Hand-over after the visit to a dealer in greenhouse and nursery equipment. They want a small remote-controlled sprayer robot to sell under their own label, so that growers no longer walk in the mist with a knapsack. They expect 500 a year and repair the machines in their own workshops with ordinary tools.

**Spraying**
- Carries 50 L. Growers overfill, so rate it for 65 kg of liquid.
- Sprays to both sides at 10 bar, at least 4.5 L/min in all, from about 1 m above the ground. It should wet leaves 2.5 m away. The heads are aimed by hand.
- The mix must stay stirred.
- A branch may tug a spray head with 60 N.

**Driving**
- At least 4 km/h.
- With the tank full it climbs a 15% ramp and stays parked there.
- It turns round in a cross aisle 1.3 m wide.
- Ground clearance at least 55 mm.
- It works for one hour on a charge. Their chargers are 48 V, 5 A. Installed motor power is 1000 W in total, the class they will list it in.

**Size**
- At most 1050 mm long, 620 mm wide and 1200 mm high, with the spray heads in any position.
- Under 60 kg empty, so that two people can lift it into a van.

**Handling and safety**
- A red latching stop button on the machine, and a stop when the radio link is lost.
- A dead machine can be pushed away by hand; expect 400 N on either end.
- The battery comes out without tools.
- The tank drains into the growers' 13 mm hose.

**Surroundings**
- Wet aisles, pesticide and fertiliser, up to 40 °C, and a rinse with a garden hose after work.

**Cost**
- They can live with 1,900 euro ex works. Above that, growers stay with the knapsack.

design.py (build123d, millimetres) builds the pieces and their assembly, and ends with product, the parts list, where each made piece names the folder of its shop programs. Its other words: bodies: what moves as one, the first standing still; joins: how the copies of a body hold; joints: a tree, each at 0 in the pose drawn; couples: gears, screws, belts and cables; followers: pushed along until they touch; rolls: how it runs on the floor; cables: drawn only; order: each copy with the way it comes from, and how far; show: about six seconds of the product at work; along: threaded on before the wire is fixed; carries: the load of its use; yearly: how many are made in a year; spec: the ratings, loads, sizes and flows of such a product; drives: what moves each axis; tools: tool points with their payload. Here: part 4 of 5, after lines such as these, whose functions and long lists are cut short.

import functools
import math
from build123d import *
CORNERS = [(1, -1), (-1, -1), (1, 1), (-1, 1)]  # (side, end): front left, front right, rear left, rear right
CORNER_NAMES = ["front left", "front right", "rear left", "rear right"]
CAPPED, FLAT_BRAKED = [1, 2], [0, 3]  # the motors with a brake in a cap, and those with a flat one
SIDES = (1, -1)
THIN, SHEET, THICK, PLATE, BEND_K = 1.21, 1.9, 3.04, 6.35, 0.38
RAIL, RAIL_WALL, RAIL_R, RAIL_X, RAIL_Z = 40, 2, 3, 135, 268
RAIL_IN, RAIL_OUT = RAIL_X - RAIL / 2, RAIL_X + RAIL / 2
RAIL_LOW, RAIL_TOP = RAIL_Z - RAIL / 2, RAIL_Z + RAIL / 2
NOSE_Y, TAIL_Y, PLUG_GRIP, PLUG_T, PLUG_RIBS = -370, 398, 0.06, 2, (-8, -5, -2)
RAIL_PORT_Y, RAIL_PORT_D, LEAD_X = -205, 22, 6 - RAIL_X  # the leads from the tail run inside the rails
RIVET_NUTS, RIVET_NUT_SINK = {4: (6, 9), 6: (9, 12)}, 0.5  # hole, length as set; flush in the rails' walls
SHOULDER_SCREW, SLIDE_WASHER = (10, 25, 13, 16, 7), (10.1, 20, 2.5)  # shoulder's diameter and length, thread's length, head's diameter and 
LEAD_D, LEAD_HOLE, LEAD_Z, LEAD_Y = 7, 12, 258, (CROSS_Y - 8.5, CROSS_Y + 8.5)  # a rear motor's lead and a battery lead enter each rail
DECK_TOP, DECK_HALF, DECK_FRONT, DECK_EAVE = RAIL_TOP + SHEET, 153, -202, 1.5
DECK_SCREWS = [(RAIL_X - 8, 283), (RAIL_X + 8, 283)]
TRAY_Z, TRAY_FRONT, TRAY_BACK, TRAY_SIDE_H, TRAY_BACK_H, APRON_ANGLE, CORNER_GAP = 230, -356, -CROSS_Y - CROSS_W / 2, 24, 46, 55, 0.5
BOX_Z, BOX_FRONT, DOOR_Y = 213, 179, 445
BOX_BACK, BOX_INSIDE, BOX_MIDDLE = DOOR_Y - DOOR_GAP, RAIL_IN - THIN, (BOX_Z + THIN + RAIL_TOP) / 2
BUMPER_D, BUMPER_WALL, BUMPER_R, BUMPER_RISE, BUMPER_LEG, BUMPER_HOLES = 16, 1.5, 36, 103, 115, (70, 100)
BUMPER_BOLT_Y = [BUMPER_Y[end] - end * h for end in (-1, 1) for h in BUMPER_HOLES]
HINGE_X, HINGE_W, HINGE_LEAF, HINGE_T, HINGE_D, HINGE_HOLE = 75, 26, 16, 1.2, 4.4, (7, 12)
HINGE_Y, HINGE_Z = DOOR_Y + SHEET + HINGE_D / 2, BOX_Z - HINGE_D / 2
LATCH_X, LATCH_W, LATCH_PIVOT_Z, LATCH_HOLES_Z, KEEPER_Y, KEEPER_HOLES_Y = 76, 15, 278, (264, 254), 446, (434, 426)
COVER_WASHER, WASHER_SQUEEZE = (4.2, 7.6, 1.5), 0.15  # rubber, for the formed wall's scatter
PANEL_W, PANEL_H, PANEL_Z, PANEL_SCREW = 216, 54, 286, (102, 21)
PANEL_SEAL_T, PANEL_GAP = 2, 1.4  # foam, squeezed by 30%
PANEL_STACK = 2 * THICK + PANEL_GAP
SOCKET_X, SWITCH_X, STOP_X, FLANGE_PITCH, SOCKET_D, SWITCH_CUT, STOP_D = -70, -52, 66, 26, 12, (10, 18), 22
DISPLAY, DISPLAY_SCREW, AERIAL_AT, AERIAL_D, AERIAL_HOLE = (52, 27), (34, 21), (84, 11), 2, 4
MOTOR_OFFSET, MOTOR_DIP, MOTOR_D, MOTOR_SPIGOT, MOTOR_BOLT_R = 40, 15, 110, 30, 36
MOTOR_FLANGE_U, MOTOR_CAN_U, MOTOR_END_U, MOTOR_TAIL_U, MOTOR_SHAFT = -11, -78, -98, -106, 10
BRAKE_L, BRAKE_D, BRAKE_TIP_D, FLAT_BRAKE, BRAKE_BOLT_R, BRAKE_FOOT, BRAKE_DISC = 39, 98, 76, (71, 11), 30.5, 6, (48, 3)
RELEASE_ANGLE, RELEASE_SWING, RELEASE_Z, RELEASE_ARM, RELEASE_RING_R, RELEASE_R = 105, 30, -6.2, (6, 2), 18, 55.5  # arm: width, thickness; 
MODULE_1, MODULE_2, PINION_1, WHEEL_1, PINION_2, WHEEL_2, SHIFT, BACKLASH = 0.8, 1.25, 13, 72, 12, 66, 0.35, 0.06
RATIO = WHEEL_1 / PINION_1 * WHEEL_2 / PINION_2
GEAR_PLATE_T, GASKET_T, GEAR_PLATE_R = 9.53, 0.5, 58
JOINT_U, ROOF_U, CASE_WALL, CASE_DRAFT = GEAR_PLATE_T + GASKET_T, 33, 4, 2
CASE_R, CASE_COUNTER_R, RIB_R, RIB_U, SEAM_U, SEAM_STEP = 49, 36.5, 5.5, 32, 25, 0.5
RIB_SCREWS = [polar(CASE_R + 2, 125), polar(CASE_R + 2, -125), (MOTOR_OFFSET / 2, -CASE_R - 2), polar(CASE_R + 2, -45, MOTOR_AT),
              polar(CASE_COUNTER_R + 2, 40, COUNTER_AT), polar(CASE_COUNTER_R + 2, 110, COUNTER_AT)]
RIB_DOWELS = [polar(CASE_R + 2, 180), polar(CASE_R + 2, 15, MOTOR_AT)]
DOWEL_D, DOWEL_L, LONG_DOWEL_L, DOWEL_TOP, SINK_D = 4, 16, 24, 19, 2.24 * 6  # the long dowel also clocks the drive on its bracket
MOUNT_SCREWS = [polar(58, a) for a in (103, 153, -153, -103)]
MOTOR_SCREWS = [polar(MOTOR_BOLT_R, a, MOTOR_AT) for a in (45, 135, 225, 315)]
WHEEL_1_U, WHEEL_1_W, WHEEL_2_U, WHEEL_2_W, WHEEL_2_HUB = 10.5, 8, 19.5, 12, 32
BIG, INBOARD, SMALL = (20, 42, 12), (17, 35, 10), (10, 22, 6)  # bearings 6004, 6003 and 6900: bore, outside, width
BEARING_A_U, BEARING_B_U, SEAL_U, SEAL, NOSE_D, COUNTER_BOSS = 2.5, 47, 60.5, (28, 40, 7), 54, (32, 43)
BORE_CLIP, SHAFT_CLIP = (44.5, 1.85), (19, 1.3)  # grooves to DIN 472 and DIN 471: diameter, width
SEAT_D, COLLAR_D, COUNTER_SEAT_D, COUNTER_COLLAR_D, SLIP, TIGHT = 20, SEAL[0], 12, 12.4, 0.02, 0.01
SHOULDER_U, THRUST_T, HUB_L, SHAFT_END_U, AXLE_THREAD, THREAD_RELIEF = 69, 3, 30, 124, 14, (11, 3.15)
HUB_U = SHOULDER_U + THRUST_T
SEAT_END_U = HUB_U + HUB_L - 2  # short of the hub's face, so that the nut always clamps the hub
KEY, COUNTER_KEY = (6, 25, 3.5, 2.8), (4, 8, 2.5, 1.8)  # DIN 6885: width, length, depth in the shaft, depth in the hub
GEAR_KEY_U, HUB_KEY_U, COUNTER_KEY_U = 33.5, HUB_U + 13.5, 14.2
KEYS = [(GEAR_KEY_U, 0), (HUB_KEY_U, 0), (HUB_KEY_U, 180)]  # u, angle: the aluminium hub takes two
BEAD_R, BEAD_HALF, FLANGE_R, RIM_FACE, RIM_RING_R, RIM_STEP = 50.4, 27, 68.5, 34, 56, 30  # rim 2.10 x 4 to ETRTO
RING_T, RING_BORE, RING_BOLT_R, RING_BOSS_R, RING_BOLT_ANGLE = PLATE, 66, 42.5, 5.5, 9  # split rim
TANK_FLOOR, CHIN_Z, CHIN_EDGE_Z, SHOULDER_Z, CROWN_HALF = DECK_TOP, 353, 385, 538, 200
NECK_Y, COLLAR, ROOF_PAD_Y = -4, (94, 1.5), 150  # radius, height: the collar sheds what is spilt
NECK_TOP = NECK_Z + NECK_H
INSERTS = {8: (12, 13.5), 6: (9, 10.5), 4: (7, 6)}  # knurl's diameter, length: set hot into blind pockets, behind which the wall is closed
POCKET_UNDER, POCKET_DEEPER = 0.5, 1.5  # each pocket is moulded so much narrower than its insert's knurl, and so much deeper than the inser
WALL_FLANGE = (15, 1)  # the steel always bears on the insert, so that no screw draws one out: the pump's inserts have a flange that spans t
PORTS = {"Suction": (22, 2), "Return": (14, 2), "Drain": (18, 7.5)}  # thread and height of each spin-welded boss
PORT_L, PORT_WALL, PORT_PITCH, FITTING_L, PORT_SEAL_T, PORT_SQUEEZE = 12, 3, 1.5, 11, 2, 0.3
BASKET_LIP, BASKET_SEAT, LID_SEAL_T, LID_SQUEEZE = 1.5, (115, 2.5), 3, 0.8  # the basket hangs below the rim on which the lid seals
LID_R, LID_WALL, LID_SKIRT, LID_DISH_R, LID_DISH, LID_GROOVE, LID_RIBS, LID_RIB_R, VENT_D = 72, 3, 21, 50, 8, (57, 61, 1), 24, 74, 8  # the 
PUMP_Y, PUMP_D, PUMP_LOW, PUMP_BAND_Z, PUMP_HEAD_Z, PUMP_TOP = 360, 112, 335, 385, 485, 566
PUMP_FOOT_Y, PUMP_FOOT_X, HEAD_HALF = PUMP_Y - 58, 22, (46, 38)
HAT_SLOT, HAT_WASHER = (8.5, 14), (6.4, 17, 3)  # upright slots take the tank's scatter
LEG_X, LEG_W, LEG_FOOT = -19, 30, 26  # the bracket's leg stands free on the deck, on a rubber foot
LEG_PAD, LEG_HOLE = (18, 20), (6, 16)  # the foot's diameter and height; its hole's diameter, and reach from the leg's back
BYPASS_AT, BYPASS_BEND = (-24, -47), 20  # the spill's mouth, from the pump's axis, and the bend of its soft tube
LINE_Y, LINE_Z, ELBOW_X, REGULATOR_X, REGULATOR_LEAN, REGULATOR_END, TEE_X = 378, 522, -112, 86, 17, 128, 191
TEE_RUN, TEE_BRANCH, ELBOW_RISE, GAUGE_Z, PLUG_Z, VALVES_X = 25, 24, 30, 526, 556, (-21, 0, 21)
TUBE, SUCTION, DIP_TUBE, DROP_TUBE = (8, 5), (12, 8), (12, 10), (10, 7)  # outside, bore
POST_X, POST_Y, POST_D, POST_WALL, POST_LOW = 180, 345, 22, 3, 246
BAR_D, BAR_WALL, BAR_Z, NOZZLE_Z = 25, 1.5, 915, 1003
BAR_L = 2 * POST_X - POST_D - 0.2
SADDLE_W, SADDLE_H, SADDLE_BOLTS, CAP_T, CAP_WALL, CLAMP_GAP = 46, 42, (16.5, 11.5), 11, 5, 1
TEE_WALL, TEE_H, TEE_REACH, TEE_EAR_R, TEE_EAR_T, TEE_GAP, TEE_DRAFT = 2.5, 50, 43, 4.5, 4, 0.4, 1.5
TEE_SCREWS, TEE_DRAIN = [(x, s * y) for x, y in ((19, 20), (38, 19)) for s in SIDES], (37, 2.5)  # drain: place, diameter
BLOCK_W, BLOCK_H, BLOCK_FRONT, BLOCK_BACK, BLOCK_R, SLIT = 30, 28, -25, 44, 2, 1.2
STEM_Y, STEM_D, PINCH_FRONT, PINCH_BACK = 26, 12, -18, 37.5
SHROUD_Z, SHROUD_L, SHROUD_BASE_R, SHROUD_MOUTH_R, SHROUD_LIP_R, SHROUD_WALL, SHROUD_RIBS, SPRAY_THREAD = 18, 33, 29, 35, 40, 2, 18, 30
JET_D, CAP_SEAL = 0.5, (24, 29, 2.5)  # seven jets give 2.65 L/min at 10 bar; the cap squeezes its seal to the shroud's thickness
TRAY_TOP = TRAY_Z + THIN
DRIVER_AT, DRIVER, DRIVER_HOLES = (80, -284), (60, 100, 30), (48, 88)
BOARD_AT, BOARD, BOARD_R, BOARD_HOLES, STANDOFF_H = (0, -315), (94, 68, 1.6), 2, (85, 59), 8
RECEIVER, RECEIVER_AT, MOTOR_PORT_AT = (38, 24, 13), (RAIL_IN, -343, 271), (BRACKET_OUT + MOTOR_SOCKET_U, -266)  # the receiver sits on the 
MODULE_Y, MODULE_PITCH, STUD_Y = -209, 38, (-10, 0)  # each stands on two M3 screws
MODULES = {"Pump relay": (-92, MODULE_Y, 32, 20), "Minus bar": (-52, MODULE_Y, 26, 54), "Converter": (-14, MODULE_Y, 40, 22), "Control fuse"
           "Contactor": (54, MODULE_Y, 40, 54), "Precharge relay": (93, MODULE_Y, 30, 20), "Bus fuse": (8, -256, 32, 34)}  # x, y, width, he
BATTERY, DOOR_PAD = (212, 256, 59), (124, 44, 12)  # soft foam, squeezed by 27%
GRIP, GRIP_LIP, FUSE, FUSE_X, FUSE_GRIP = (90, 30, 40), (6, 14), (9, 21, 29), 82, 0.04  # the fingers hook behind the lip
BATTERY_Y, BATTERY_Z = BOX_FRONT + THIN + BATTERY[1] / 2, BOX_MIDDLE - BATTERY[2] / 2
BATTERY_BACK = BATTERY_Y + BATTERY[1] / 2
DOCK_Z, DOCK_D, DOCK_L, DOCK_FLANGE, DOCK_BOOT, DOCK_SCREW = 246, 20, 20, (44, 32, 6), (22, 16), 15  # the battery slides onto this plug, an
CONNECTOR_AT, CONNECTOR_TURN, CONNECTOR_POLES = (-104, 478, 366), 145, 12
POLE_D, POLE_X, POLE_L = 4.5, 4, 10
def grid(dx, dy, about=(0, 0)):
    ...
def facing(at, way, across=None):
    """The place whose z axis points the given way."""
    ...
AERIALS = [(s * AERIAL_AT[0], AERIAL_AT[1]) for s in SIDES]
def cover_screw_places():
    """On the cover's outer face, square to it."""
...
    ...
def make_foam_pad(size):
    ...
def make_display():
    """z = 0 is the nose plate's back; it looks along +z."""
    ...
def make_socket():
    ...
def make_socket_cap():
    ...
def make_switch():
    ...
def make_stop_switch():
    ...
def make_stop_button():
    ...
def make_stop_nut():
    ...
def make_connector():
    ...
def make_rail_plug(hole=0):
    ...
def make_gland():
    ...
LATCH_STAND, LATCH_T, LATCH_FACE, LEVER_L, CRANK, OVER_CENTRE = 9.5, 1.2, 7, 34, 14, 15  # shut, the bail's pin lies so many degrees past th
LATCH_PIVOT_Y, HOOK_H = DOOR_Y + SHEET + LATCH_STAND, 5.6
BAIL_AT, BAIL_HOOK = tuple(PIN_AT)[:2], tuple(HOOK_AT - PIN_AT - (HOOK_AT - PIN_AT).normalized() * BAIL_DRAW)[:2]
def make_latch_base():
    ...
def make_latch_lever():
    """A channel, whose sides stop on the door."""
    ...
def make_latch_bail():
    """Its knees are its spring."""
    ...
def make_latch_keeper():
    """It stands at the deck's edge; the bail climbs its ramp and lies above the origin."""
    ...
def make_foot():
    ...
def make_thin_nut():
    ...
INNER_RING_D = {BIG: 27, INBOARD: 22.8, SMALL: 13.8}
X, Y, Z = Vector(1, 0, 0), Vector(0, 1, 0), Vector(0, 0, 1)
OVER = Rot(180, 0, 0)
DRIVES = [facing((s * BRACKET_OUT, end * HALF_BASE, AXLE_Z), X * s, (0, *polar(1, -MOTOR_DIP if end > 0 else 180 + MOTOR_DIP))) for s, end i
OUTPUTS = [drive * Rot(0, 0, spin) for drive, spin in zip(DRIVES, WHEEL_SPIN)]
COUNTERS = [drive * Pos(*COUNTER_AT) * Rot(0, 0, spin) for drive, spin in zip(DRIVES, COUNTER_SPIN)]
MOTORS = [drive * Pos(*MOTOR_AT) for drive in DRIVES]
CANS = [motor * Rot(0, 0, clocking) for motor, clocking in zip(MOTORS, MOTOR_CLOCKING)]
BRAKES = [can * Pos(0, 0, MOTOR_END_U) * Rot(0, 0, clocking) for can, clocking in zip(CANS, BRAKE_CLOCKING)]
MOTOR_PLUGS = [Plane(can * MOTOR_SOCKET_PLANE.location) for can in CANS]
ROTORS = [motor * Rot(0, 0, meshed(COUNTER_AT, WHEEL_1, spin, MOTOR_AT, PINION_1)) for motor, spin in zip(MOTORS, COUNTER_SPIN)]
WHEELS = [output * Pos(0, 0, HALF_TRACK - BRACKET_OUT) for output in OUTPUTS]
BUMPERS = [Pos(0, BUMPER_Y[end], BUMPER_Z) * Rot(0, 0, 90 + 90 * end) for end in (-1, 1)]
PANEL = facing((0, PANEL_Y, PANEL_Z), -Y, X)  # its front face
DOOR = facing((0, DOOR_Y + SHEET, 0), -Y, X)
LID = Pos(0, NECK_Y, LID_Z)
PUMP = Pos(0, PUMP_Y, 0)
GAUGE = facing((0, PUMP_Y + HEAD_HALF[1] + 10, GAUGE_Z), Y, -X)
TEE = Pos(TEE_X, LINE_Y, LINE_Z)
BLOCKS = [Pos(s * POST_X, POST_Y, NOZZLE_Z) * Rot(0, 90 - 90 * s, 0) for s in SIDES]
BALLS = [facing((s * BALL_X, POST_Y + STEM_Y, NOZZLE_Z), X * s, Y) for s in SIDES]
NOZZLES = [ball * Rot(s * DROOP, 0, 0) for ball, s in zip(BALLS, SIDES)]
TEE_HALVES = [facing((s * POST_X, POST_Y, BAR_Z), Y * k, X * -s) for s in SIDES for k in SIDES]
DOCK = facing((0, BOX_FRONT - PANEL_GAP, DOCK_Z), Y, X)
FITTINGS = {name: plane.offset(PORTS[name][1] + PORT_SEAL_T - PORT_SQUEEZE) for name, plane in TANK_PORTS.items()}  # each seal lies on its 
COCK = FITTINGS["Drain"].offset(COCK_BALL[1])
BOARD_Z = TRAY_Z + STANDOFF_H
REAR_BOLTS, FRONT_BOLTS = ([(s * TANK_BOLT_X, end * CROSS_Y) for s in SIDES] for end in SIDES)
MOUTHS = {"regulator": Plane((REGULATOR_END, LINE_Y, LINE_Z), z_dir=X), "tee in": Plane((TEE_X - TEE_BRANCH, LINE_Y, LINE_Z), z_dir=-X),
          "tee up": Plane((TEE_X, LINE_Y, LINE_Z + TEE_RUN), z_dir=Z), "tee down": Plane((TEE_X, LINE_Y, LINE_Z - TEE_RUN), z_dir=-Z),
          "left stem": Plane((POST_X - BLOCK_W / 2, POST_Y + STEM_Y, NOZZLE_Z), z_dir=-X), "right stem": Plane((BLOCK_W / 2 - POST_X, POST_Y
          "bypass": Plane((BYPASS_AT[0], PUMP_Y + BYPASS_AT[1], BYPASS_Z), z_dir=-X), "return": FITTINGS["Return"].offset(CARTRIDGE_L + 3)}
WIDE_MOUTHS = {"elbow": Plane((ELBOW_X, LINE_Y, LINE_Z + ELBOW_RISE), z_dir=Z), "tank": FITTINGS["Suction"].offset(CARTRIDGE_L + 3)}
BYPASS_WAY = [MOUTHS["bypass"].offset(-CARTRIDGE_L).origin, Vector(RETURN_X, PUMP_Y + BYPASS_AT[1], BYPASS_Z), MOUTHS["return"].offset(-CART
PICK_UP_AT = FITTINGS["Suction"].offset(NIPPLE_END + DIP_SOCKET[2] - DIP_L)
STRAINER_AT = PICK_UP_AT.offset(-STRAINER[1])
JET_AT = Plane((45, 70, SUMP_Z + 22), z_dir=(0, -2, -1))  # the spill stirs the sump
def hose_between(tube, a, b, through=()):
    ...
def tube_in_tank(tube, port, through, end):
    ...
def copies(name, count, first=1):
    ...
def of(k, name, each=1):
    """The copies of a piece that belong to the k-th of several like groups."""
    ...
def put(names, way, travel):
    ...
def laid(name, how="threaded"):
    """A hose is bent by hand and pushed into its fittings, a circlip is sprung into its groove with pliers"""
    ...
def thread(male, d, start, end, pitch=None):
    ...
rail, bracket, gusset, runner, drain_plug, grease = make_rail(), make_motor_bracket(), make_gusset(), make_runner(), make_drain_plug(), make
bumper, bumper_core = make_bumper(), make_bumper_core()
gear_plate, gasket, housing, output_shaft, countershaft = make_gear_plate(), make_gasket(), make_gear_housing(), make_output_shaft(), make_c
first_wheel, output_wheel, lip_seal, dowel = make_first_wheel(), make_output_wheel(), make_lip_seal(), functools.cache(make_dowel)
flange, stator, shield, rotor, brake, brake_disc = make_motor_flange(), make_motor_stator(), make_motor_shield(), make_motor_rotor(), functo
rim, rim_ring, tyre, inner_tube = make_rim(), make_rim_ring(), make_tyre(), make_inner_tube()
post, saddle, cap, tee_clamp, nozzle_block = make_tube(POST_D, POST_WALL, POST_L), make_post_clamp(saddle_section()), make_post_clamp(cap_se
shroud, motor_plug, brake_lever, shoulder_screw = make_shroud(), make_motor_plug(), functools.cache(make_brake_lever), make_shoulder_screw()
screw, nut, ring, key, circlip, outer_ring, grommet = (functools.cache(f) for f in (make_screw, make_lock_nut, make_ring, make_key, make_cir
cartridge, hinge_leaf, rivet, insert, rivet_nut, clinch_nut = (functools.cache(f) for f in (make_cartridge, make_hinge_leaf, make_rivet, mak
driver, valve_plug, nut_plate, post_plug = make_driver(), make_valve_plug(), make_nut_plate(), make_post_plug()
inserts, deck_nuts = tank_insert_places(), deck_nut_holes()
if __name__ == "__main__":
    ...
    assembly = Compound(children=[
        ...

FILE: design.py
        *[Pos(s * x, y, DECK_TOP) * screw("ISO7380", 4, 12) for s in SIDES for x, y in DECK_SCREWS],  # Deck screw
        *[Pos(s * RAIL_X, y, DECK_TOP) * screw("ISO7380", 6, 16) for y in BUMPER_BOLT_Y for s in SIDES],  # Deck bolt
        *[place * bumper for place in BUMPERS],  # Bumper
        *[place * Pos(s * RAIL_X, 0) * bumper_core for place in BUMPERS for s in SIDES],  # Bumper core
        *[Pos(s * RAIL_X, y, RAIL_LOW - BUMPER_D) * OVER * screw("ISO7380", 6, 30) for y in BUMPER_BOLT_Y for s in SIDES],  # Bumper bolt
        facing((RAIL_X, TAIL_Y, RAIL_Z), Y, X) * make_rail_plug(),  # Rail plug-1
        facing((-RAIL_X, TAIL_Y, RAIL_Z), Y, X) * make_rail_plug(12.2),  # Lead plug-1
        facing((LEAD_X, TAIL_Y + PLUG_T, RAIL_Z), Y, Z) * make_gland(),  # Gland-1
        facing((LEAD_X, TAIL_Y, RAIL_Z), -Y, X) * make_thin_nut(),  # Gland nut-1
        make_cover(),  # Cover-1
        *[plane.offset(-WASHER_SQUEEZE).location * ring(*COVER_WASHER) for plane in cover_screw_places()],  # Cover washer
        *[plane.offset(COVER_WASHER[2] - WASHER_SQUEEZE).location * screw("ISO7380", 4, 8) for plane in cover_screw_places()],  # Cover screw
        PANEL * Pos(0, 0, -THICK) * make_panel(),  # Panel-1
        PANEL * Pos(0, 0, -THICK - PANEL_SEAL_T) * make_panel_seal(),  # Panel seal-1
        *[PANEL * Pos(*p) * screw("ISO7380", 4, 10) for p in grid(*PANEL_SCREW)],  # Panel screw
        PANEL * Pos(0, 0, -PANEL_STACK) * make_display(),  # Display-1
        *[PANEL * Pos(*p) * screw("ISO7380", 3, 12) for p in grid(*DISPLAY_SCREW)],  # Display screw
        *[PANEL * Pos(*p) * OVER * grommet(AERIAL_HOLE, AERIAL_D, PANEL_STACK) for p in AERIALS],  # Aerial grommet
        PANEL * Pos(SOCKET_X, 0) * make_socket(),  # Socket-1
        PANEL * Pos(SOCKET_X, 0) * make_socket_cap(),  # Socket cap-1
        PANEL * Pos(SWITCH_X, 0) * make_switch(),  # Main switch-1
        *[PANEL * Pos(*p, 2) * screw("ISO7380", 3, 5) for p in PANEL_TAPS],  # Flange screw
        PANEL * Pos(STOP_X, 0) * make_stop_switch(),  # Stop switch-1
        PANEL * Pos(STOP_X, 0) * make_stop_button(),  # Stop button-1
        PANEL * Pos(STOP_X, 0, -THICK) * OVER * make_stop_nut(),  # Stop nut-1
        *[Pos(s * DRIVER_AT[0], DRIVER_AT[1], TRAY_TOP) * driver for s in SIDES],  # Motor driver
        Pos(*MODULES["Pump relay"][:2], TRAY_TOP) * make_module("Pump relay"),  # Pump relay-1
        Pos(*MODULES["Minus bar"][:2], TRAY_TOP) * make_module("Minus bar"),  # Minus bar-1
        Pos(*MODULES["Contactor"][:2], TRAY_TOP) * make_module("Contactor"),  # Contactor-1
        Pos(*MODULES["Precharge relay"][:2], TRAY_TOP) * make_module("Precharge relay"),  # Precharge relay-1
        Pos(*MODULES["Control fuse"][:2], TRAY_TOP) * make_module("Control fuse"),  # Control fuse-1
        Pos(*MODULES["Converter"][:2], TRAY_TOP) * make_module("Converter"),  # Converter-1
        Pos(*MODULES["Bus fuse"][:2], TRAY_TOP) * make_module("Bus fuse"),  # Bus fuse-1
        *[Pos(*p, TRAY_Z) * OVER * screw("ISO7380", 3, 6) for p in TRAY_SCREWS],  # Tray screw
        facing(RECEIVER_AT, -X, Y) * make_receiver(),  # Receiver-1
        *[Pos(*p, TRAY_Z) * ring(3, STANDOFF_D, STANDOFF_H) for p in STANDOFFS],  # Standoff
        Pos(*BOARD_AT, BOARD_Z) * make_board(),  # Control board-1
        *[Pos(*p, BOARD_Z + BOARD[2]) * screw("ISO7380", 3, 6) for p in STANDOFFS],  # Board screw
        *[Pos(s * MOTOR_PORT_AT[0], MOTOR_PORT_AT[1], TRAY_Z) * grommet(LEAD_HOLE, LEAD_D, THIN) for s in SIDES],  # Grommet
        *[facing((s * RAIL_IN, y, LEAD_Z), X * s) * grommet(LEAD_HOLE, LEAD_D, RAIL_WALL) for s in SIDES for y in LEAD_Y],  # Lead grommet
        *[facing((s * RAIL_IN, RAIL_PORT_Y, RAIL_Z), X * s) * grommet(RAIL_PORT_D, RAIL_PORT_D - 5, RAIL_WALL) for s in SIDES],  # Rail grommet
        DOCK * make_battery_plug(),  # Battery plug-1
        DOCK * Pos(0, 0, PANEL_GAP - PANEL_SEAL_T) * make_plug_seal(),  # Plug seal-1
        *[DOCK * Pos(s * POLE_X, 0) * make_pole() for s in SIDES],  # Plug pole
        *[DOCK * Pos(s * DOCK_SCREW, 0, PANEL_GAP + THIN) * screw("ISO7380", 3, 8) for s in SIDES],  # Plug screw
        Pos(0, BATTERY_Y, BATTERY_Z) * make_battery(),  # Battery-1
        Pos(FUSE_X, BATTERY_BACK - FUSE[1] / 2 - 1, BOX_MIDDLE) * make_fuse(),  # Main fuse-1

        Pos(FUSE_X, BATTERY_BACK, BOX_MIDDLE) * make_fuse_cap(),  # Fuse cap-1
        DOOR * make_battery_door(),  # Battery door-1
        DOOR * Pos(0, BOX_MIDDLE, SHEET) * make_foam_pad(DOOR_PAD),  # Door pad-1
        DOOR * Pos(0, (DOOR_LOW + DOOR_TOP) / 2, SHEET) * make_door_seal(),  # Door seal-1
        *[Pos(s * HINGE_X, HINGE_Y, HINGE_Z) * hinge_leaf(True) for s in SIDES],  # Hinge leaf
        *[Pos(s * HINGE_X, HINGE_Y, HINGE_Z) * hinge_leaf(False) for s in SIDES],  # Hinge flap
        *[Pos(x, HINGE_Y - HINGE_HOLE[1], BOX_Z + THIN) * rivet(3, THIN + HINGE_T) for x in HINGE_BOLTS_X],  # Hinge rivet
        *[DOOR * Pos(*p, SHEET) * rivet(3, SHEET + HINGE_T) for p in DOOR_RIVETS],  # Door rivet
        *[Pos(s * LATCH_X, LATCH_PIVOT_Y, LATCH_PIVOT_Z) * make_latch_base() for s in SIDES],  # Latch base
        *[Pos(s * LATCH_X, LATCH_PIVOT_Y, LATCH_PIVOT_Z) * make_latch_lever() for s in SIDES],  # Latch lever
        *[Pos(s * LATCH_X, LATCH_PIVOT_Y + BAIL_AT[0], LATCH_PIVOT_Z + BAIL_AT[1]) * make_latch_bail() for s in SIDES],  # Latch bail
        *[Pos(s * LATCH_X, KEEPER_Y, DECK_TOP) * make_latch_keeper() for s in SIDES],  # Latch keeper
        *[Pos(s * LATCH_X, y, DECK_TOP + LATCH_T) * screw("ISO7380", 3, 5) for s in SIDES for y in KEEPER_HOLES_Y],  # Keeper screw
        *[place * gear_plate for place in DRIVES],  # Gear plate
        *[place * Pos(0, 0, GEAR_PLATE_T) * gasket for place in DRIVES],  # Gasket
        *[place * housing for place in DRIVES],  # Gear housing
        *[place * grease for place in DRIVES],  # Grease
        *[place * Pos(*RIB_DOWELS[0], DOWEL_TOP - LONG_DOWEL_L) * dowel(LONG_DOWEL_L) for place in DRIVES],  # Long dowel
        *[place * Pos(*RIB_DOWELS[1], DOWEL_TOP - DOWEL_L) * dowel(DOWEL_L) for place in DRIVES],  # Dowel
        *[place * Pos(*p, RIB_U) * screw("ISO4762", 5, 30) for place in DRIVES for p in RIB_SCREWS],  # Housing screw
        *[place * Pos(*p, GEAR_PLATE_T) * screw("ISO4762", 6, 16) for place in DRIVES for p in MOUNT_SCREWS],  # Drive screw
        *[place * Pos(*p, GEAR_PLATE_T) * screw("ISO10642", 6, 16) for place in DRIVES for p in MOTOR_SCREWS],  # Motor screw
        *[place * flange for place in MOTORS],  # Motor flange
        *[place * stator for place in MOTORS],  # Motor stator
        *[place * shield for place in CANS],  # Motor shield
        *[plane.location * motor_plug for plane in MOTOR_PLUGS],  # Motor plug
        *[place * rotor for place in ROTORS],  # Motor rotor
        *[BRAKES[k] * brake(True) for k in CAPPED],  # Brake
        *[BRAKES[k] * brake(False) for k in FLAT_BRAKED],  # Flat brake
        *[BRAKES[k] * brake_lever(True) for k in CAPPED],  # Brake lever
        *[BRAKES[k] * brake_lever(False) for k in FLAT_BRAKED],  # Flat brake lever
        *[ROTORS[k] * Pos(0, 0, MOTOR_END_U) * brake_disc for k in CAPPED],  # Brake disc
        *[ROTORS[k] * Pos(0, 0, MOTOR_END_U) * brake_disc for k in FLAT_BRAKED],  # Flat brake disc
        *[place * Pos(*p, -BRAKE_FOOT) * OVER * screw("ISO4762", 4, 12) for place in BRAKES for p in BRAKE_SCREWS],  # Brake screw
        *[place * countershaft for place in COUNTERS],  # Countershaft
        *[place * Pos(0, 0, WHEEL_1_U) * first_wheel for place in COUNTERS],  # First wheel
        *[place * Pos(COUNTER_SEAT_D / 2 - COUNTER_KEY[2], 0, COUNTER_KEY_U) * key(COUNTER_KEY) for place in COUNTERS],  # Counter key
        *[place * Pos(0, 0, u) * outer_ring(SMALL) for place in COUNTERS for u in (GEAR_PLATE_T - SMALL[2], ROOF_U)],  # Counter bearing
        *[place * Pos(0, 0, u) * ring(SMALL[0], INNER_RING_D[SMALL], SMALL[2]) for place in COUNTERS for u in (GEAR_PLATE_T - SMALL[2], ROOF_U)],  # Counter inner ring
        *[place * output_shaft for place in OUTPUTS],  # Output shaft
        *[place * Pos(0, 0, WHEEL_2_U) * output_wheel for place in OUTPUTS],  # Output wheel
        *[place * Rot(0, 0, angle) * Pos(SEAT_D / 2 - KEY[2], 0, u) * key(KEY) for place in OUTPUTS for u, angle in KEYS],  # Key
        *[place * Pos(0, 0, BEARING_B_U) * outer_ring(BIG) for place in OUTPUTS],  # Axle bearing
        *[place * Pos(0, 0, BEARING_B_U) * ring(BIG[0], INNER_RING_D[BIG], BIG[2]) for place in OUTPUTS],  # Axle inner ring
        *[place * Pos(0, 0, BEARING_A_U) * outer_ring(INBOARD) for place in OUTPUTS],  # Inboard bearing
        *[place * Pos(0, 0, BEARING_A_U) * ring(INBOARD[0], INNER_RING_D[INBOARD], INBOARD[2]) for place in OUTPUTS],  # Inboard inner ring
        *[place * Pos(0, 0, BEARING_B_U - 1.75) * circlip(37, BORE_CLIP[0], 1.75) for place in DRIVES],  # Bore circlip
        *[place * Pos(0, 0, WHEEL_2_U - 1.2) * circlip(SHAFT_CLIP[0], 23.5, 1.2) for place in OUTPUTS],  # Shaft circlip
        *[place * Pos(0, 0, SEAL_U) * lip_seal for place in DRIVES],  # Lip seal
        *[place * Pos(0, 0, SHOULDER_U) * ring(21, 37, THRUST_T) for place in OUTPUTS],  # Thrust washer
        *[place * rim for place in WHEELS],  # Rim
        *[place * Pos(0, 0, -BEAD_HALF - RING_T) * rim_ring for place in WHEELS],  # Rim ring
        *[place * Pos(*p, -BEAD_HALF - RING_T) * OVER * screw("ISO7380", 6, 16) for place in WHEELS for p in RING_SCREWS],  # Rim screw
        *[place * tyre for place in WHEELS],  # Tyre
        *[place * inner_tube for place in WHEELS],  # Inner tube
        *[place * Pos(0, 0, HUB_U + HUB_L) * ring(15, 28, 2.5) for place in OUTPUTS],  # Wheel washer
        *[place * Pos(0, 0, HUB_U + HUB_L + 2.5) * nut(AXLE_THREAD) for place in OUTPUTS],  # Wheel nut
        make_tank(),  # Tank-1
        *[plane.location * insert(8) for plane in inserts[8]],  # Floor insert
        *[plane.location * insert(6, True) for plane in inserts[6]],  # Wall insert
        *[plane.location * insert(4) for plane in inserts[4]],  # Corner insert
        *[Pos(*p, RAIL_TOP - RAIL_WALL - 1.6) * ring(8.4, 16, 1.6) for p in REAR_BOLTS],  # Tank washer
        *[Pos(*p, RAIL_TOP - RAIL_WALL - 1.6) * OVER * screw("ISO4762", 8, 16) for p in REAR_BOLTS],  # Tank bolt
        *[Pos(*p, TANK_FLOOR - SHOULDER_SCREW[1]) * ring(*SLIDE_WASHER) for p in FRONT_BOLTS],  # Slide washer
        *[Pos(*p, TANK_FLOOR - SHOULDER_SCREW[1]) * OVER * shoulder_screw for p in FRONT_BOLTS],  # Shoulder screw
        Pos(0, NECK_Y, NECK_TOP - BASKET_SEAT[1]) * make_basket(),  # Basket-1
        LID * make_lid(),  # Lid-1
        LID * Pos(0, 0, -LID_SEAL_T) * make_lid_seal(),  # Lid seal-1
        LID * Pos(0, 0, LID_WALL - LID_DISH) * make_vent(),  # Vent-1
        TANK_PORTS["Suction"].location * make_tank_boss("Suction"),  # Suction boss-1
        TANK_PORTS["Return"].location * make_tank_boss("Return"),  # Return boss-1
        TANK_PORTS["Drain"].location * make_tank_boss("Drain"),  # Drain boss-1
        FITTINGS["Suction"].offset(-PORT_SEAL_T).location * ring(*port_seal("Suction")),  # Suction seal-1
        FITTINGS["Return"].offset(-PORT_SEAL_T).location * ring(*port_seal("Return")),  # Return seal-1
        FITTINGS["Drain"].offset(-PORT_SEAL_T).location * ring(*port_seal("Drain")),  # Drain seal-1
        FITTINGS["Suction"].location * make_tank_fitting("Suction"),  # Suction fitting-1
        FITTINGS["Return"].location * make_tank_fitting("Return"),  # Return fitting-1
        FITTINGS["Drain"].location * make_drain_cock(),  # Drain cock-1
        COCK.location * make_drain_lever(),  # Drain lever-1
        PICK_UP_AT.location * make_dip_tube(),  # Dip tube-1
        tube_in_tank(DROP_TUBE, "Return", [(-60, 182, 462), (-4, 126, 340)], JET_AT),  # Drop tube-1
        STRAINER_AT.location * make_strainer(),  # Strainer-1
        facing((0, PUMP_FOOT_Y, HAT_Z), -Y, X) * make_pump_bracket(),  # Pump bracket-1
        *[facing((x, PUMP_FOOT_Y - SHEET, z), -Y) * screw("ISO4762", 6, 12) for x, _, z in PUMP_FOOT_HOLES],  # Pump screw
        *[plane.offset(WALL_FLANGE[1] + SHEET).location * ring(*HAT_WASHER) for plane in inserts[6]],  # Bracket washer
        *[plane.offset(WALL_FLANGE[1] + SHEET + HAT_WASHER[2]).location * screw("ISO4762", 6, 16) for plane in inserts[6]],  # Bracket screw
        Pos(LEG_X, PUMP_FOOT_Y - SHEET + LEG_HOLE[1], DECK_TOP + LEG_PAD[1]) * make_foot(),  # Leg foot-1
        PUMP * make_pump_motor(),  # Pump motor-1
        PUMP * make_pump_shield(),  # Pump shield-1
        PUMP * make_pump_cowl(),  # Pump cowl-1
        PUMP * make_pump_head(),  # Pump head-1
        PUMP * make_pump_rotor(),  # Pump rotor-1
        *[facing((x, PUMP_Y + HEAD_HALF[1] + 2, PLUG_Z), Y) * valve_plug for x in VALVES_X],  # Valve plug
        Pos(*CONNECTOR_AT) * Rot(90, 0, 0) * Rot(0, CONNECTOR_TURN, 0) * make_connector(),  # Pump connector-1
        Pos(REGULATOR_X, LINE_Y, LINE_Z) * make_regulator(),  # Regulator-1
        *[STEM_PLANE.location * Pos(*p, BONNET_Z[1]) * screw("ISO4762", 5, 8) for p in BONNET_SCREWS],  # Bonnet screw
        STEM_PLANE.offset(STEM_L + HANDWHEEL_GAP).location * make_handwheel(),  # Handwheel-1
        *[facing((HEAD_HALF[0] + 8, PUMP_Y + y, z), X) * screw("ISO4762", 5, 16) for y, z in REGULATOR_SCREWS],  # Regulator screw
        GAUGE * make_gauge(),  # Gauge-1
        GAUGE * Pos(0, 0, 35) * make_gauge_dial(),  # Gauge dial-1
        GAUGE * Pos(0, 0, 36) * Rot(0, 0, 225) * make_gauge_needle(),  # Gauge needle-1
        Pos(ELBOW_X, LINE_Y, LINE_Z) * make_elbow(),  # Elbow-1
        TEE * make_tee(),  # Tee-1
        *[plane.location * cartridge(TUBE) for plane in MOUTHS.values()],  # Cartridge
        *[plane.location * cartridge(SUCTION) for plane in WIDE_MOUTHS.values()],  # Wide cartridge
        hose_between(TUBE, MOUTHS["regulator"], MOUTHS["tee in"]),  # Feed tube-1
        hose_between(TUBE, MOUTHS["tee up"], MOUTHS["left stem"], [(178, 381, 630), (128, 384, 722), (76, 386, 850), (98, 378, 965)]),  # Left hose-1
        hose_between(TUBE, MOUTHS["tee down"], MOUTHS["right stem"], [(155, 404, 410), (50, 438, 382), (-55, 416, 420), (-80, 356, 490), (-80, 345, 570), (-72, 345, 636), (-38, 358, 800), (-52, 368, 906), (-104, 371, 980)]),  # Right hose-1
        make_bent_tube(TUBE, BYPASS_WAY, BYPASS_BEND),  # Bypass tube-1
        hose_between(SUCTION, WIDE_MOUTHS["tank"], WIDE_MOUTHS["elbow"], [(-126, 320, 632)]),  # Suction hose-1
        *[Pos(s * POST_X, POST_Y, POST_LOW) * post for s in SIDES],  # Post
        *[Pos(s * POST_X, POST_Y, RAIL_Z) * Rot(0, 0, 90 - 90 * s) * saddle for s in SIDES],  # Post saddle
        *[Pos(s * POST_X, POST_Y, RAIL_Z) * Rot(0, 0, 90 - 90 * s) * cap for s in SIDES],  # Post cap
        *[facing((s * (POST_X + CLAMP_GAP / 2 + CAP_T), y, z), X * s) * screw("ISO4762", 5, 45) for s in SIDES for y, z in grid(*SADDLE_BOLTS, (POST_Y, RAIL_Z))],  # Post screw
        *[Pos(s * POST_X, POST_Y) * end * post_plug for s in SIDES for end in (Pos(0, 0, POST_LOW + POST_L), Pos(0, 0, POST_LOW) * OVER)],  # Post plug
        facing((-BAR_L / 2, POST_Y, BAR_Z), X) * make_tube(BAR_D, BAR_WALL, BAR_L),  # Crossbar-1
        *[place * tee_clamp for place in TEE_HALVES],  # Tee clamp
        *[place * Pos(*p, TEE_GAP + TEE_EAR_T) * screw("ISO4762", 3, 14) for place in TEE_HALVES[::2] for p in TEE_SCREWS],  # Clamp screw
        *[place * Pos(*p, TEE_GAP + TEE_EAR_T) * nut(3) for place in TEE_HALVES[1::2] for p in TEE_SCREWS],  # Clamp nut
        *[place * nozzle_block for place in BLOCKS],  # Nozzle block
        *[place * head * screw("ISO4762", 5, 20) for place in BLOCKS for head in (facing((BLOCK_W / 2 - PINCH_WELL[1], PINCH_FRONT, 0), X), Pos(0, PINCH_BACK, BLOCK_H / 2 - PINCH_WELL[1]))],  # Pinch screw
        *[place * make_nozzle_stem() for place in BALLS],  # Nozzle stem
        *[place * make_nozzle_body() for place in NOZZLES],  # Nozzle body
        *[place * Pos(0, 0, SHROUD_Z) * shroud for place in NOZZLES],  # Shroud
        *[place * Pos(0, 0, SHROUD_Z + 10 + SHROUD_WALL - CAP_SEAL[2]) * ring(*CAP_SEAL) for place in NOZZLES],  # Cap seal
        *[place * Pos(0, 0, SHROUD_Z + SHROUD_WALL) * make_spray_cap() for place in NOZZLES],  # Spray cap
    ])


# ================================================================ The product
BLACK, ALUMINIUM, ORANGE, BLUE = "#141416 paint", "aluminium", "#f2581a paint", "#1260c8 plastic"
MOTOR = "DC motor 48 V 200 W 2700 rpm, permanent magnet, sealed bearings, with 13-tooth pinion"
PUMP_BAR = 10
PUMP_UNIT = f"triplex plunger pump with DC motor 48 V 200 W, 8 L/min at {PUMP_BAR} bar"  # the nozzles take 5.3 L/min, and the rest is spilled
REGULATOR = f"two-port flanged spill regulator 2 to {PUMP_BAR} bar with O-rings and handwheel"
DOCK_PLUG = "flanged blind-mating plug, two-pole, 48 V 60 A, floating 2 mm, IP67 when mated, with potted leads"
BRAKE, THIN_BRAKE = "spring-applied motor brake 12 V 8 W, 2 N m, with cap and latching hand release", "flat spring-applied motor brake 12 V 5 W, 0.7 N m, with latching hand release"
DRAIN_COCK = "quarter-turn ball cock M18 x 1.5 with long stem and 13 mm hose barb"
INSERT_NAMES = {"Floor insert": 8, "Wall insert": 6, "Corner insert": 4}
MOTOR_TORQUE, MOTOR_RPM, CURRENT_LIMIT, GEAR_EFFICIENCY = 0.7, 2700, 1.8, 0.92  # N m at 5.3 A; the drivers limit at 1.8 times that


def made(name, material, finish, **more):
    return {name: {"folder": name.lower().replace(" ", "_"), "material": material, "finish": finish, **more}}


def bought(name, what, finish=None, material=None, grams=None, **more):
    return {name: {"bought": what, **{k: v for k, v in (("finish", finish), ("material", material), ("grams", grams)) if v}, **more}}


def hose(name, tube, pressure=False):
    kind, rating, material = ("polyamide", "30 bar at 20 C and 17 bar at 60 C, UV-stable", "PA12") if pressure else ("polyurethane", "6 bar", "TPU")
    return bought(name, f"{kind} tube {tube[0]} x {tube[1]}, {rating}, {name.lower()}", "clear", material, flexible=True, tube=tube[0])


def port_thread(name, male, start, end):
    return [thread(male, PORTS[name][0], (0, 0, start), (0, 0, end), PORT_PITCH)]


PIECES = [
    *[made(name, "mild steel S235", BLACK) for name in ("Rail", "Cross member", "Slotted member", "Runner", "Door frame", "Motor bracket", "Gusset", "Nose plate", "Deck", "Bulkhead", "Bumper", "Bumper core", "Panel", "Battery door")],
    *[made(name, "steel DC01", BLACK) for name in ("Tray", "Battery box")],
    made("Cover", "ASA", "#2b9fd4 plastic"), made("Tank", "HDPE", "white plastic"), made("Lid", "PP", "black plastic"),
    *[made(name, "foam", "black rubber") for name in ("Lid seal", "Cover seal", "Nose seal", "Panel seal", "Door seal", "Plug seal")],  # closed-cell EPDM sponge, which a hand can squeeze
    made("Door pad", "foam", "dark grey plastic"),
    made("Nut plate", "mild steel S235", "steel"), made("Dip tube", "stainless steel 304", "stainless steel"),
    made("Gear plate", "aluminium 6061-T6", ALUMINIUM), made("Gasket", "card", "#3c6e50 plastic"), made("Gear housing", "aluminium A356", ALUMINIUM),
    made("Output shaft", "alloy steel 42CrMo4", "steel", threads=[thread(True, AXLE_THREAD, (0, 0, SHAFT_END_U), (0, 0, SEAT_END_U + THREAD_RELIEF[1]))]),
    *[made(name, "case-hardening steel 16MnCr5", "steel") for name in ("Countershaft", "First wheel", "Output wheel")],
    made("Rim", "aluminium A356", ALUMINIUM, inside=BLACK), made("Rim ring", "aluminium 6061-T6", BLACK),
    made("Pump bracket", "mild steel S235", "#d83a14 paint"),
    made("Post", "aluminium 6061-T6", BLACK), *[made(name, "aluminium 6063-T6", BLACK) for name in ("Crossbar", "Post saddle", "Post cap")],
    made("Tee clamp", "PA6-GF30", "black plastic"), made("Nozzle block", "aluminium 6061-T6", ALUMINIUM), made("Shroud", "PP", BLUE), made("Control board", "FR4", "#1c6b34 plastic"),
    bought("Motor flange", MOTOR, ALUMINIUM, "aluminium A380", 170, threads=[thread(False, 6, (x - MOTOR_OFFSET, y, 0), (x - MOTOR_OFFSET, y, -9)) for x, y in MOTOR_SCREWS]),
    bought("Motor stator", MOTOR, BLACK, "mild steel S235", 720), bought("Motor rotor", MOTOR, "copper", "steel C45", 800),
    bought("Motor shield", MOTOR, ALUMINIUM, "aluminium A380", 180, threads=[thread(False, 4, (*p, MOTOR_END_U), (*p, MOTOR_END_U + 8)) for p in BRAKE_SCREWS]),
    bought("Motor plug", "keyed four-pole plug 48 V 12 A, IP67, moulded on its lead", "black plastic", "PVC", 8),
    bought("Brake", BRAKE, "black plastic", "mild steel S235", 380), bought("Brake disc", BRAKE, "dark grey plastic", "phenolic laminate", 15),
    bought("Flat brake", THIN_BRAKE, "zinc steel", "mild steel S235", 230), bought("Flat brake disc", THIN_BRAKE, "dark grey plastic", "phenolic laminate", 15),
    bought("Brake lever", BRAKE, "zinc steel", "mild steel S235"), bought("Flat brake lever", THIN_BRAKE, "zinc steel", "mild steel S235"),
    bought("Grease", "semi-fluid EP gear grease, lithium soap, NLGI 0", "#b08a2c plastic", "grease", 60),  # the seal's lip is smeared with it too
    bought("Counter bearing", "BEARING 6900"), bought("Counter inner ring", "BEARING 6900"), bought("Axle bearing", "BEARING 6004"), bought("Axle inner ring", "BEARING 6004"),
    bought("Inboard bearing", "BEARING 6003"), bought("Inboard inner ring", "BEARING 6003"),
    bought("Lip seal", "shaft seal {} x {} x {}, DIN 3760".format(*SEAL), "black rubber", "rubber NBR", 6),
    bought("Bore circlip", "circlip DIN 472 42 x 1.75", "blackened steel", "spring steel", flexible=True), bought("Shaft circlip", "circlip DIN 471 20 x 1.2", "blackened steel", "spring steel", flexible=True),
    bought("Dowel", "ISO2338 4x16"), bought("Long dowel", "ISO2338 4x24"), bought("Key", "parallel key DIN 6885 6 x 6 x 25", "steel", "steel C45"), bought("Counter key", "parallel key DIN 6885 4 x 4 x 8", "steel", "steel C45"),
    bought("Tyre", "pneumatic tyre 4.10-4, lug tread, with inner tube", "#1b1b1d rubber", "rubber NR", 1000), bought("Inner tube", "pneumatic tyre 4.10-4, lug tread, with inner tube", "black rubber", "rubber NR", 150),
    bought("Pump motor", PUMP_UNIT, ORANGE, "mild steel S235", 1000, threads=[thread(False, 6, p, (p[0], p[1] + 12, p[2])) for p in PUMP_FOOT_HOLES]),
    bought("Pump shield", PUMP_UNIT, ALUMINIUM, "aluminium A380", 110), bought("Pump cowl", PUMP_UNIT, ORANGE, "PP", 70), bought("Pump rotor", PUMP_UNIT, "copper", "steel C45", 850),
    bought("Pump head", PUMP_UNIT, BLACK, "aluminium A380", 750,
           threads=[thread(False, 5, (HEAD_HALF[0], y, z), (HEAD_HALF[0] - 12, y, z)) for y, z in REGULATOR_SCREWS]
           + [thread(False, 16, (-HEAD_HALF[0], PORT_OFF, LINE_Z), (12 - HEAD_HALF[0], PORT_OFF, LINE_Z), 1.5), thread(False, 13.16, (0, HEAD_HALF[1] + 10, GAUGE_Z), (0, HEAD_HALF[1] - 2, GAUGE_Z), 1.337)]
           + [thread(False, 12, (x, HEAD_HALF[1] + 2, PLUG_Z), (x, HEAD_HALF[1] - 6, PLUG_Z), 1) for x in VALVES_X]),
    bought("Valve plug", "screw plug M12 x 1 with seal", "stainless steel", "stainless steel 304", 10, threads=[thread(True, 12, (0, 0, 0), (0, 0, -7), 1)]),
    bought("Pump connector", "two-pole plug and socket, keyed, 48 V 20 A", "white plastic", "PA6", 12),
    bought("Regulator", REGULATOR, "brass", "brass CW617N", 300,
           threads=[thread(False, SPINDLE_D, STEM_PLANE.z_dir * STEM_L, STEM_PLANE.z_dir * (STEM_L - 30), SPINDLE_PITCH)]
           + [thread(False, 5, *[STEM_PLANE.y_dir * y + STEM_PLANE.z_dir * z for z in BONNET_Z[::-1]]) for _, y in BONNET_SCREWS]),

    bought("Handwheel", REGULATOR, "#c8141e plastic", "PA6", 35, threads=[thread(True, SPINDLE_D, (0, 0, 0), (0, 0, -24), SPINDLE_PITCH)]),
    bought("Gauge", "pressure gauge 50 mm, 16 bar, G1/4", "stainless steel", "stainless steel 304", 90, threads=[thread(True, 13.16, (0, 0, 0), (0, 0, -10), 1.337)]),
    bought("Gauge dial", "pressure gauge 50 mm, 16 bar, G1/4", "white paint", "aluminium 5052-H32", 3), bought("Gauge needle", "pressure gauge 50 mm, 16 bar, G1/4", BLACK, "aluminium 5052-H32"),
    bought("Elbow", "push-in elbow 12 mm, M16 x 1.5", "black plastic", "PBT-GF30", 30, threads=[thread(True, 16, (-HEAD_HALF[0] - ELBOW_X, 0, 0), (10 - HEAD_HALF[0] - ELBOW_X, 0, 0), 1.5)]),
    bought("Tee", "push-in tee 8 mm", "black plastic", "PBT-GF30", 12),
    bought("Cartridge", "push-in cartridge 8 mm with O-ring", BLUE, "acetal (POM)", 2), bought("Wide cartridge", "push-in cartridge 12 mm with O-ring", BLUE, "acetal (POM)", 3),
    *[hose(name, TUBE, True) for name in ("Feed tube", "Left hose", "Right hose")], hose("Suction hose", SUCTION), hose("Bypass tube", TUBE), hose("Drop tube", DROP_TUBE),  # the spill runs into the open tank
    *[piece for name, (d, high) in PORTS.items() for piece in (
        bought(f"{name} boss", f"spin-weld tank boss M{d} x {PORT_PITCH}", "white plastic", "HDPE", threads=port_thread(name, False, high, high - PORT_L)),
        bought(f"{name} seal", "flat seal {} x {} x {}".format(*port_seal(name)), "black rubber", "rubber EPDM"))],
    *[bought(f"{name} fitting", f"tank fitting M{PORTS[name][0]} x {PORT_PITCH} with {end}", "stainless steel", "stainless steel 304", threads=port_thread(name, True, -FITTING_L, -1))
      for name, end in (("Suction", "12 mm weld socket"), ("Return", "barb"))],
    bought("Drain cock", DRAIN_COCK, "black plastic", "PP-GF30", threads=port_thread("Drain", True, -FITTING_L, -1)), bought("Drain lever", DRAIN_COCK, "black plastic", "PP-GF30"),
    bought("Strainer", "pencil suction strainer 19 mm, 50 mesh, with 12 mm weld socket", "stainless steel", "stainless steel 304", 25),
    *[bought(name, f"{'flanged ' * (d == 6)}heat-set insert M{d} with two opposed knurls, for a hole of {INSERTS[d][0] - POCKET_UNDER}", "stainless steel", "stainless steel 316",
             threads=[thread(False, d, (0, 0, WALL_FLANGE[1] * (d == 6)), (0, 0, -INSERTS[d][1]))]) for name, d in INSERT_NAMES.items()],
    *[bought(name, f"knurled rivet nut M{d} with small countersunk head", "zinc steel", "cold-heading steel C10C", set=True,
             threads=[thread(False, d, (0, 0, -RAIL_WALL - 1.5), (0, 0, -RIVET_NUTS[d][1]))]) for name, d in (("Rail nut", 6), ("Small rail nut", 4))],
    bought("Shoulder screw", "shoulder screw ISO 7379 10 x 25, M8", "zinc steel", "alloy steel 42CrMo4", threads=[thread(True, 8, (0, 0, -sum(SHOULDER_SCREW[1:3])), (0, 0, -SHOULDER_SCREW[1]))]),
    bought("Slide washer", "washer ISO 8738 10", "zinc steel", "mild steel S235"), bought("Bracket washer", "heavy washer DIN 7349 M6", "zinc steel", "mild steel S235"),
    bought("Leg foot", "push-in rubber foot 18 x 20 for a 6 mm hole", "black rubber", "rubber EPDM"), bought("Drain plug", "one-way duckbill drain for a 6 mm hole", "black rubber", "rubber EPDM"),
    bought("Basket", "filling strainer basket 115 mm", "white plastic", "PP"), bought("Vent", "breather plug 8 mm", "black plastic", "PP"),
    bought("Nozzle stem", "swivel nozzle body with friction ball", "stainless steel", "stainless steel 304", 35),
    bought("Nozzle body", "swivel nozzle body with friction ball", "stainless steel", "stainless steel 304", 55, threads=[thread(True, SPRAY_THREAD, (0, 0, SHROUD_Z + 10), (0, 0, SHROUD_Z), 1.5)]),
    bought("Spray cap", "seven-jet spray cap, 2.65 L/min at 10 bar", "chrome", "stainless steel 304", 50, threads=[thread(False, SPRAY_THREAD, (0, 0, 0), (0, 0, 10), 1.5)]),
    *[bought(name, "flat seal {} x {} x {}".format(*size), "black rubber", "rubber EPDM") for name, size in (("Cap seal", CAP_SEAL), ("Cover washer", COVER_WASHER))],
    bought("Post plug", "ribbed round tube plug 22 x 3", "black plastic", "LDPE"), bought("Rail plug", "ribbed square tube plug 40 x 40 x 2", "black plastic", "LDPE"),
    bought("Lead plug", "ribbed square tube plug 40 x 40 x 2 with a 12 mm hole", "black plastic", "LDPE"),
    bought("Battery", "lithium battery pack 48 V 12 Ah 60 A, IP67, with protection board, thermistor, guide grooves, grip and a fuse holder in its plus lead", "#2456a4 plastic", "ABS", 3300),
    bought("Main fuse", "maxi blade fuse 58 V 60 A", "#b01818 plastic", "PA6", 6), bought("Fuse cap", "sealing cap of the pack's fuse holder", "black rubber", "rubber EPDM"),
    bought("Plug pole", DOCK_PLUG, "brass", "brass C360"),
    bought("Battery plug", DOCK_PLUG, "black plastic", "PBT-GF30 V0", 30,
           threads=[thread(False, 3, (s * DOCK_SCREW, 0, 0), (s * DOCK_SCREW, 0, -DOCK_FLANGE[2])) for s in SIDES]),
    bought("Motor driver", "dual DC motor driver 48 V 2 x 15 A with enable input, coated, on heat sink", ALUMINIUM, "aluminium 6063-T6", 190, threads=[thread(False, 3, (*p, 0), (*p, 8)) for p in grid(DRIVER_HOLES[0] / 2, DRIVER_HOLES[1] / 2)]),
    *[bought(name, what, finish, "PBT-GF30 V0", grams, threads=[thread(False, 3, (0, s * MODULE_PITCH / 2, 0), (0, s * MODULE_PITCH / 2, 7)) for s in SIDES]) for name, what, finish, grams in (
        ("Pump relay", "solid-state relay 60 V 20 A with soft start and current limit, set to 10.6 A, input 12 V", "black plastic", 50),
        ("Contactor", "DC contactor 48 V 60 A, coil 12 V", "dark grey plastic", 140), ("Precharge relay", "relay 48 V 2 A with 47 ohm 25 W resistor, coil 12 V", "black plastic", 35),
        ("Minus bar", "covered bus bar 100 A", "black plastic", 60), ("Control fuse", "block of two self-resetting fuses 58 V, 3 A and 5 A", "#b01818 plastic", 35),
        ("Bus fuse", "covered block of three blade fuses 58 V on one feed, 15 A, 2 A and 1 A", "#b01818 plastic", 45), ("Converter", "DC converter 48 V to 12 V 5 A", ALUMINIUM, 70))],
    bought("Receiver", "radio receiver 2.4 GHz 5 V with fail-safe and two wire aerials", "black plastic", "ABS", 15),
    bought("Display", "LED display module 5 V", "#0c2416 plastic", "PC", 30, threads=[thread(False, 3, (*p, 0), (*p, -7)) for p in grid(*DISPLAY_SCREW)]),
    bought("Socket", "flanged two-pole charging socket 58 V 5 A", "black plastic", "PA6", 10), bought("Socket cap", "tethered sealing cap", "black plastic", "PVC", 8),
    bought("Main switch", "flanged rocker switch 48 V 6 A", "black plastic", "PA6", 8),
    bought("Stop switch", "emergency stop switch 22 mm, latching, 1 NC, 48 V 3 A", "black plastic", "PA6", 25, threads=[thread(True, STOP_D, (0, 0, 0), (0, 0, -16), 1)]),
    bought("Stop button", "emergency stop switch 22 mm, latching, 1 NC, 48 V 3 A", "#d0141e plastic", "PA6", 8),
    bought("Stop nut", "ring nut M22 x 1", "black plastic", "PA6", threads=[thread(False, STOP_D, (0, 0, 0), (0, 0, 6), 1)]),
    bought("Gland", "GLAND M12", "black plastic"),
    *[bought(name, f"cable grommet {size}", "black rubber", "rubber EPDM") for name, size in (("Grommet", "12 x 7 x 1.2"), ("Lead grommet", "12 x 7 x 2"), ("Rail grommet", "22 x 17 x 2"), ("Aerial grommet", "4 x 2 x 7.5"))],
    *[bought(name, "butt hinge 26 x 32", "blackened steel", "stainless steel 304") for name in ("Hinge leaf", "Hinge flap")],
    *[bought(name, "corner toggle latch with spring bail", "stainless steel", "stainless steel 304") for name in ("Latch base", "Latch lever")],
    bought("Latch bail", "corner toggle latch with spring bail", "stainless steel", "stainless spring steel 301", flexible=True),
    bought("Latch keeper", "keeper for a toggle latch", "stainless steel", "stainless steel 304"),
    # Screws without a lock nut or a rubber washer go in with threadlocker, and the deck and each motor's flange are bedded on sealant; both are left out
    *[bought(name, what, "zinc steel") for name, what in {
        "Deck bolt": "ISO7380 M6x16", "Bumper bolt": "ISO7380 M6x30", "Panel screw": "ISO7380 M4x10", "Display screw": "ISO7380 M3x12", "Tether screw": "ISO7380 M4x6", "Bonnet screw": "ISO4762 M5x8",
        "Cover nut": "CLINCH M4", "Panel nut": "CLINCH M4", "Keeper nut": "CLINCH M3", "Gland nut": "ISO4035 M12x1.5", "Plug screw": "ISO7380 M3x8",
        "Flange screw": "ISO7380 M3x5", "Tray screw": "ISO7380 M3x6", "Board screw": "ISO7380 M3x6", "Standoff": "STANDOFF M3x8", "Hinge rivet": "RIVET 3x2.41", "Door rivet": "RIVET 3x3.1",
        "Keeper screw": "ISO7380 M3x5", "Housing screw": "ISO4762 M5x30", "Drive screw": "ISO4762 M6x16", "Motor screw": "ISO10642 M6x16",
        "Rim screw": "ISO7380 M6x16", "Thrust washer": "ISO7089 M20", "Wheel washer": "ISO7089 M14", "Wheel nut": "ISO7040 M14",  # both washers 300 HV
        "Tank washer": "ISO7089 M8", "Tank bolt": "ISO4762 M8x16", "Pump screw": "ISO4762 M6x12", "Bracket screw": "ISO4762 M6x16", "Regulator screw": "ISO4762 M5x16", "Post screw": "ISO4762 M5x45",
        "Pinch screw": "ISO4762 M5x20"}.items()],
    *[bought(name, what, "blackened steel") for name, what in {  # black zinc plate
        "Deck screw": "ISO7380 M4x12", "Cover screw": "ISO7380 M4x8", "Brake screw": "ISO4762 M4x12", "Clamp screw": "ISO4762 M3x14", "Clamp nut": "ISO10511 M3"}.items()],
]

LATCH_SWING, DOOR_SWING = 130, 180
BODIES = {"frame": [], "door": ["Battery door-1", "Door pad-1", "Door seal-1", *copies("Hinge flap", 2), *copies("Latch base", 2), *copies("Door rivet", len(DOOR_RIVETS))]}
JOINTS = [{"name": "door", "type": "hinge", "on": "frame", "moves": "door", "at": [0, HINGE_Y, HINGE_Z], "axis": [-1, 0, 0], "range": [0, DOOR_SWING], "holds_by": "hand",
           "after": {"left latch": LATCH_SWING, "right latch": LATCH_SWING}}]
JOINS, COUPLES, FOLLOWERS, DRIVE_LIST, DRIVE_STEPS, WHEEL_STEPS = [], [], [], [], [], []
for k, (name, (s, end)) in enumerate(zip(CORNER_NAMES, CORNERS)):
    n, out = k + 1, X * s
    brake = [f"{kind}{part}-{motors.index(k) + 1}" for kind, motors in (("Brake", CAPPED), ("Flat brake", FLAT_BRAKED)) if k in motors for part in ("", " disc", " lever")]
    keys, axle_inner = of(k, "Key", len(KEYS)), [f"Axle inner ring-{n}", f"Inboard inner ring-{n}"]
    counter_outer, counter_inner = of(k, "Counter bearing", 2), of(k, "Counter inner ring", 2)
    BODIES[f"{name} wheel"] = [f"{piece}-{n}" for piece in ("Tyre", "Inner tube", "Rim", "Rim ring", "Output shaft", "Output wheel", "Shaft circlip", "Thrust washer", "Wheel washer", "Wheel nut")] \
        + keys + axle_inner + of(k, "Rim screw", 3)
    BODIES[f"{name} countershaft"] = [f"Countershaft-{n}", f"First wheel-{n}", f"Counter key-{n}", *counter_inner]
    BODIES[f"{name} rotor"], BODIES[f"{name} release"] = [f"Motor rotor-{n}", brake[1]], [brake[2]]
    JOINTS += [{"name": f"{name} {part}", "type": "hinge", "on": "frame", "moves": f"{name} {part}", "at": list((places[k] * Pos(0, 0, u)).position), "axis": [1, 0, 0]}
               for part, places, u in (("wheel", OUTPUTS, BEARING_B_U), ("countershaft", COUNTERS, WHEEL_2_U), ("rotor", ROTORS, MOTOR_CAN_U / 2))]
    JOINTS += [{"name": f"{name} release", "type": "hinge", "on": "frame", "moves": f"{name} release", "at": list((BRAKES[k] * Pos(0, 0, RELEASE_Z)).position), "axis": [-s, 0, 0],
                "range": [0, RELEASE_SWING], "holds_by": [brake[0], brake[2]]}]
    COUPLES += [{"follows": f"{name} countershaft", "drive": f"{name} wheel", "ratio": -WHEEL_2 / PINION_2, "between": [f"Countershaft-{n}", f"Output wheel-{n}"]},
                {"follows": f"{name} rotor", "drive": f"{name} countershaft", "ratio": -WHEEL_1 / PINION_1, "between": [f"Motor rotor-{n}", f"First wheel-{n}"]}]
    DRIVE_LIST += [{"joint": f"{name} wheel", "by": [f"Motor stator-{n}", f"Motor rotor-{n}"], "rated": round(MOTOR_TORQUE * RATIO * GEAR_EFFICIENCY, 1),
                    "peak": int(MOTOR_TORQUE * CURRENT_LIMIT * RATIO * GEAR_EFFICIENCY), "speed": int(MOTOR_RPM * 6 / RATIO), "brake": True}]
    JOINS += [[part, f"Rail-{1 + k % 2}", "weld"] for part in (f"Motor bracket-{n}", *of(k, "Gusset", 2))] + [[part, f"Motor bracket-{n}", "weld"] for part in of(k, "Gusset", 2)]  # MIG fillets
    JOINS += [[a, b, "press"] for a, b in (
        *[(f"{dowel}-{n}", f"Gear plate-{n}") for dowel in ("Dowel", "Long dowel")], (f"Lip seal-{n}", f"Gear housing-{n}"), (f"Motor plug-{n}", f"Motor shield-{n}"),
        *[(ring, f"Output shaft-{n}") for ring in axle_inner], *[(ring, f"Countershaft-{n}") for ring in counter_inner],
        (f"First wheel-{n}", f"Countershaft-{n}"))]
    DRIVE_STEPS += [
        {"group": f"{name} gears", "steps": [  # the output wheel lies in mesh between the first wheel and a bearing, and goes in with them
            {"put": [f"Countershaft-{n}"]}, put(f"Counter key-{n}", Plane(COUNTERS[k]).x_dir, 10), put(f"First wheel-{n}", -out, 20),
            put([counter_outer[0], counter_inner[0]], -out, 15), put([counter_outer[1], counter_inner[1]], out, 15),
            put(f"Output wheel-{n}", (DRIVES[k].position - COUNTERS[k].position).normalized(), 35)]},
        {"group": f"{name} axle", "steps": [
            {"put": [f"Output shaft-{n}"]}, put([f"Axle bearing-{n}", axle_inner[0]], -out, 65), put(keys[0], Plane(OUTPUTS[k]).x_dir, 10)]},
        {"group": f"{name} housing", "steps": [
            {"put": [f"Gear housing-{n}"]}, put(f"@{name} axle", -out, 120), laid(f"Bore circlip-{n}", "opened"),
            put(f"Lip seal-{n}", out, 70), put(f"@{name} gears", -out, 50), laid(f"Shaft circlip-{n}", "opened"), put([f"Inboard bearing-{n}", axle_inner[1]], -out, 15),
            put(f"Grease-{n}", -out, 30)]},
        {"group": f"{name} gearmotor", "steps": [
            {"put": [f"Gear plate-{n}"]}, put([f"Dowel-{n}", f"Long dowel-{n}"], out, 20),
            put([f"Motor {part}-{n}" for part in ("flange", "stator", "shield", "rotor")], -out, 25), put(of(k, "Motor screw", 4), out, 20),
            put(f"Gasket-{n}", out, 35), put(f"@{name} housing", out, 40), put(of(k, "Housing screw", 6), out, 35),
            put(brake, -out, 15), put(of(k, "Brake screw", 3), -out, 45)]},
        put(f"@{name} gearmotor", out, 160), put(of(k, "Drive screw", 4), out, 45), {"put": [f"Motor plug-{n}"], "path": [list(MOTOR_PLUGS[k].z_dir * 16), list(-(Y if end < 0 else Z) * 120)]}]
    WHEEL_STEPS += [
        {"group": f"{name} wheel", "steps": [{"put": [f"Rim-{n}"]}, put([f"Tyre-{n}", f"Inner tube-{n}"], -out, 80), put(f"Rim ring-{n}", -out, 30), put(of(k, "Rim screw", 3), -out, 30)]},
        put(f"Thrust washer-{n}", out, 60), *[put(key, Plane(OUTPUTS[k]).x_dir * side, 10) for key, side in zip(keys[1:], SIDES)],
        put(f"@{name} wheel", out, 90), put(f"Wheel washer-{n}", out, 25), put(f"Wheel nut-{n}", out, 25)]
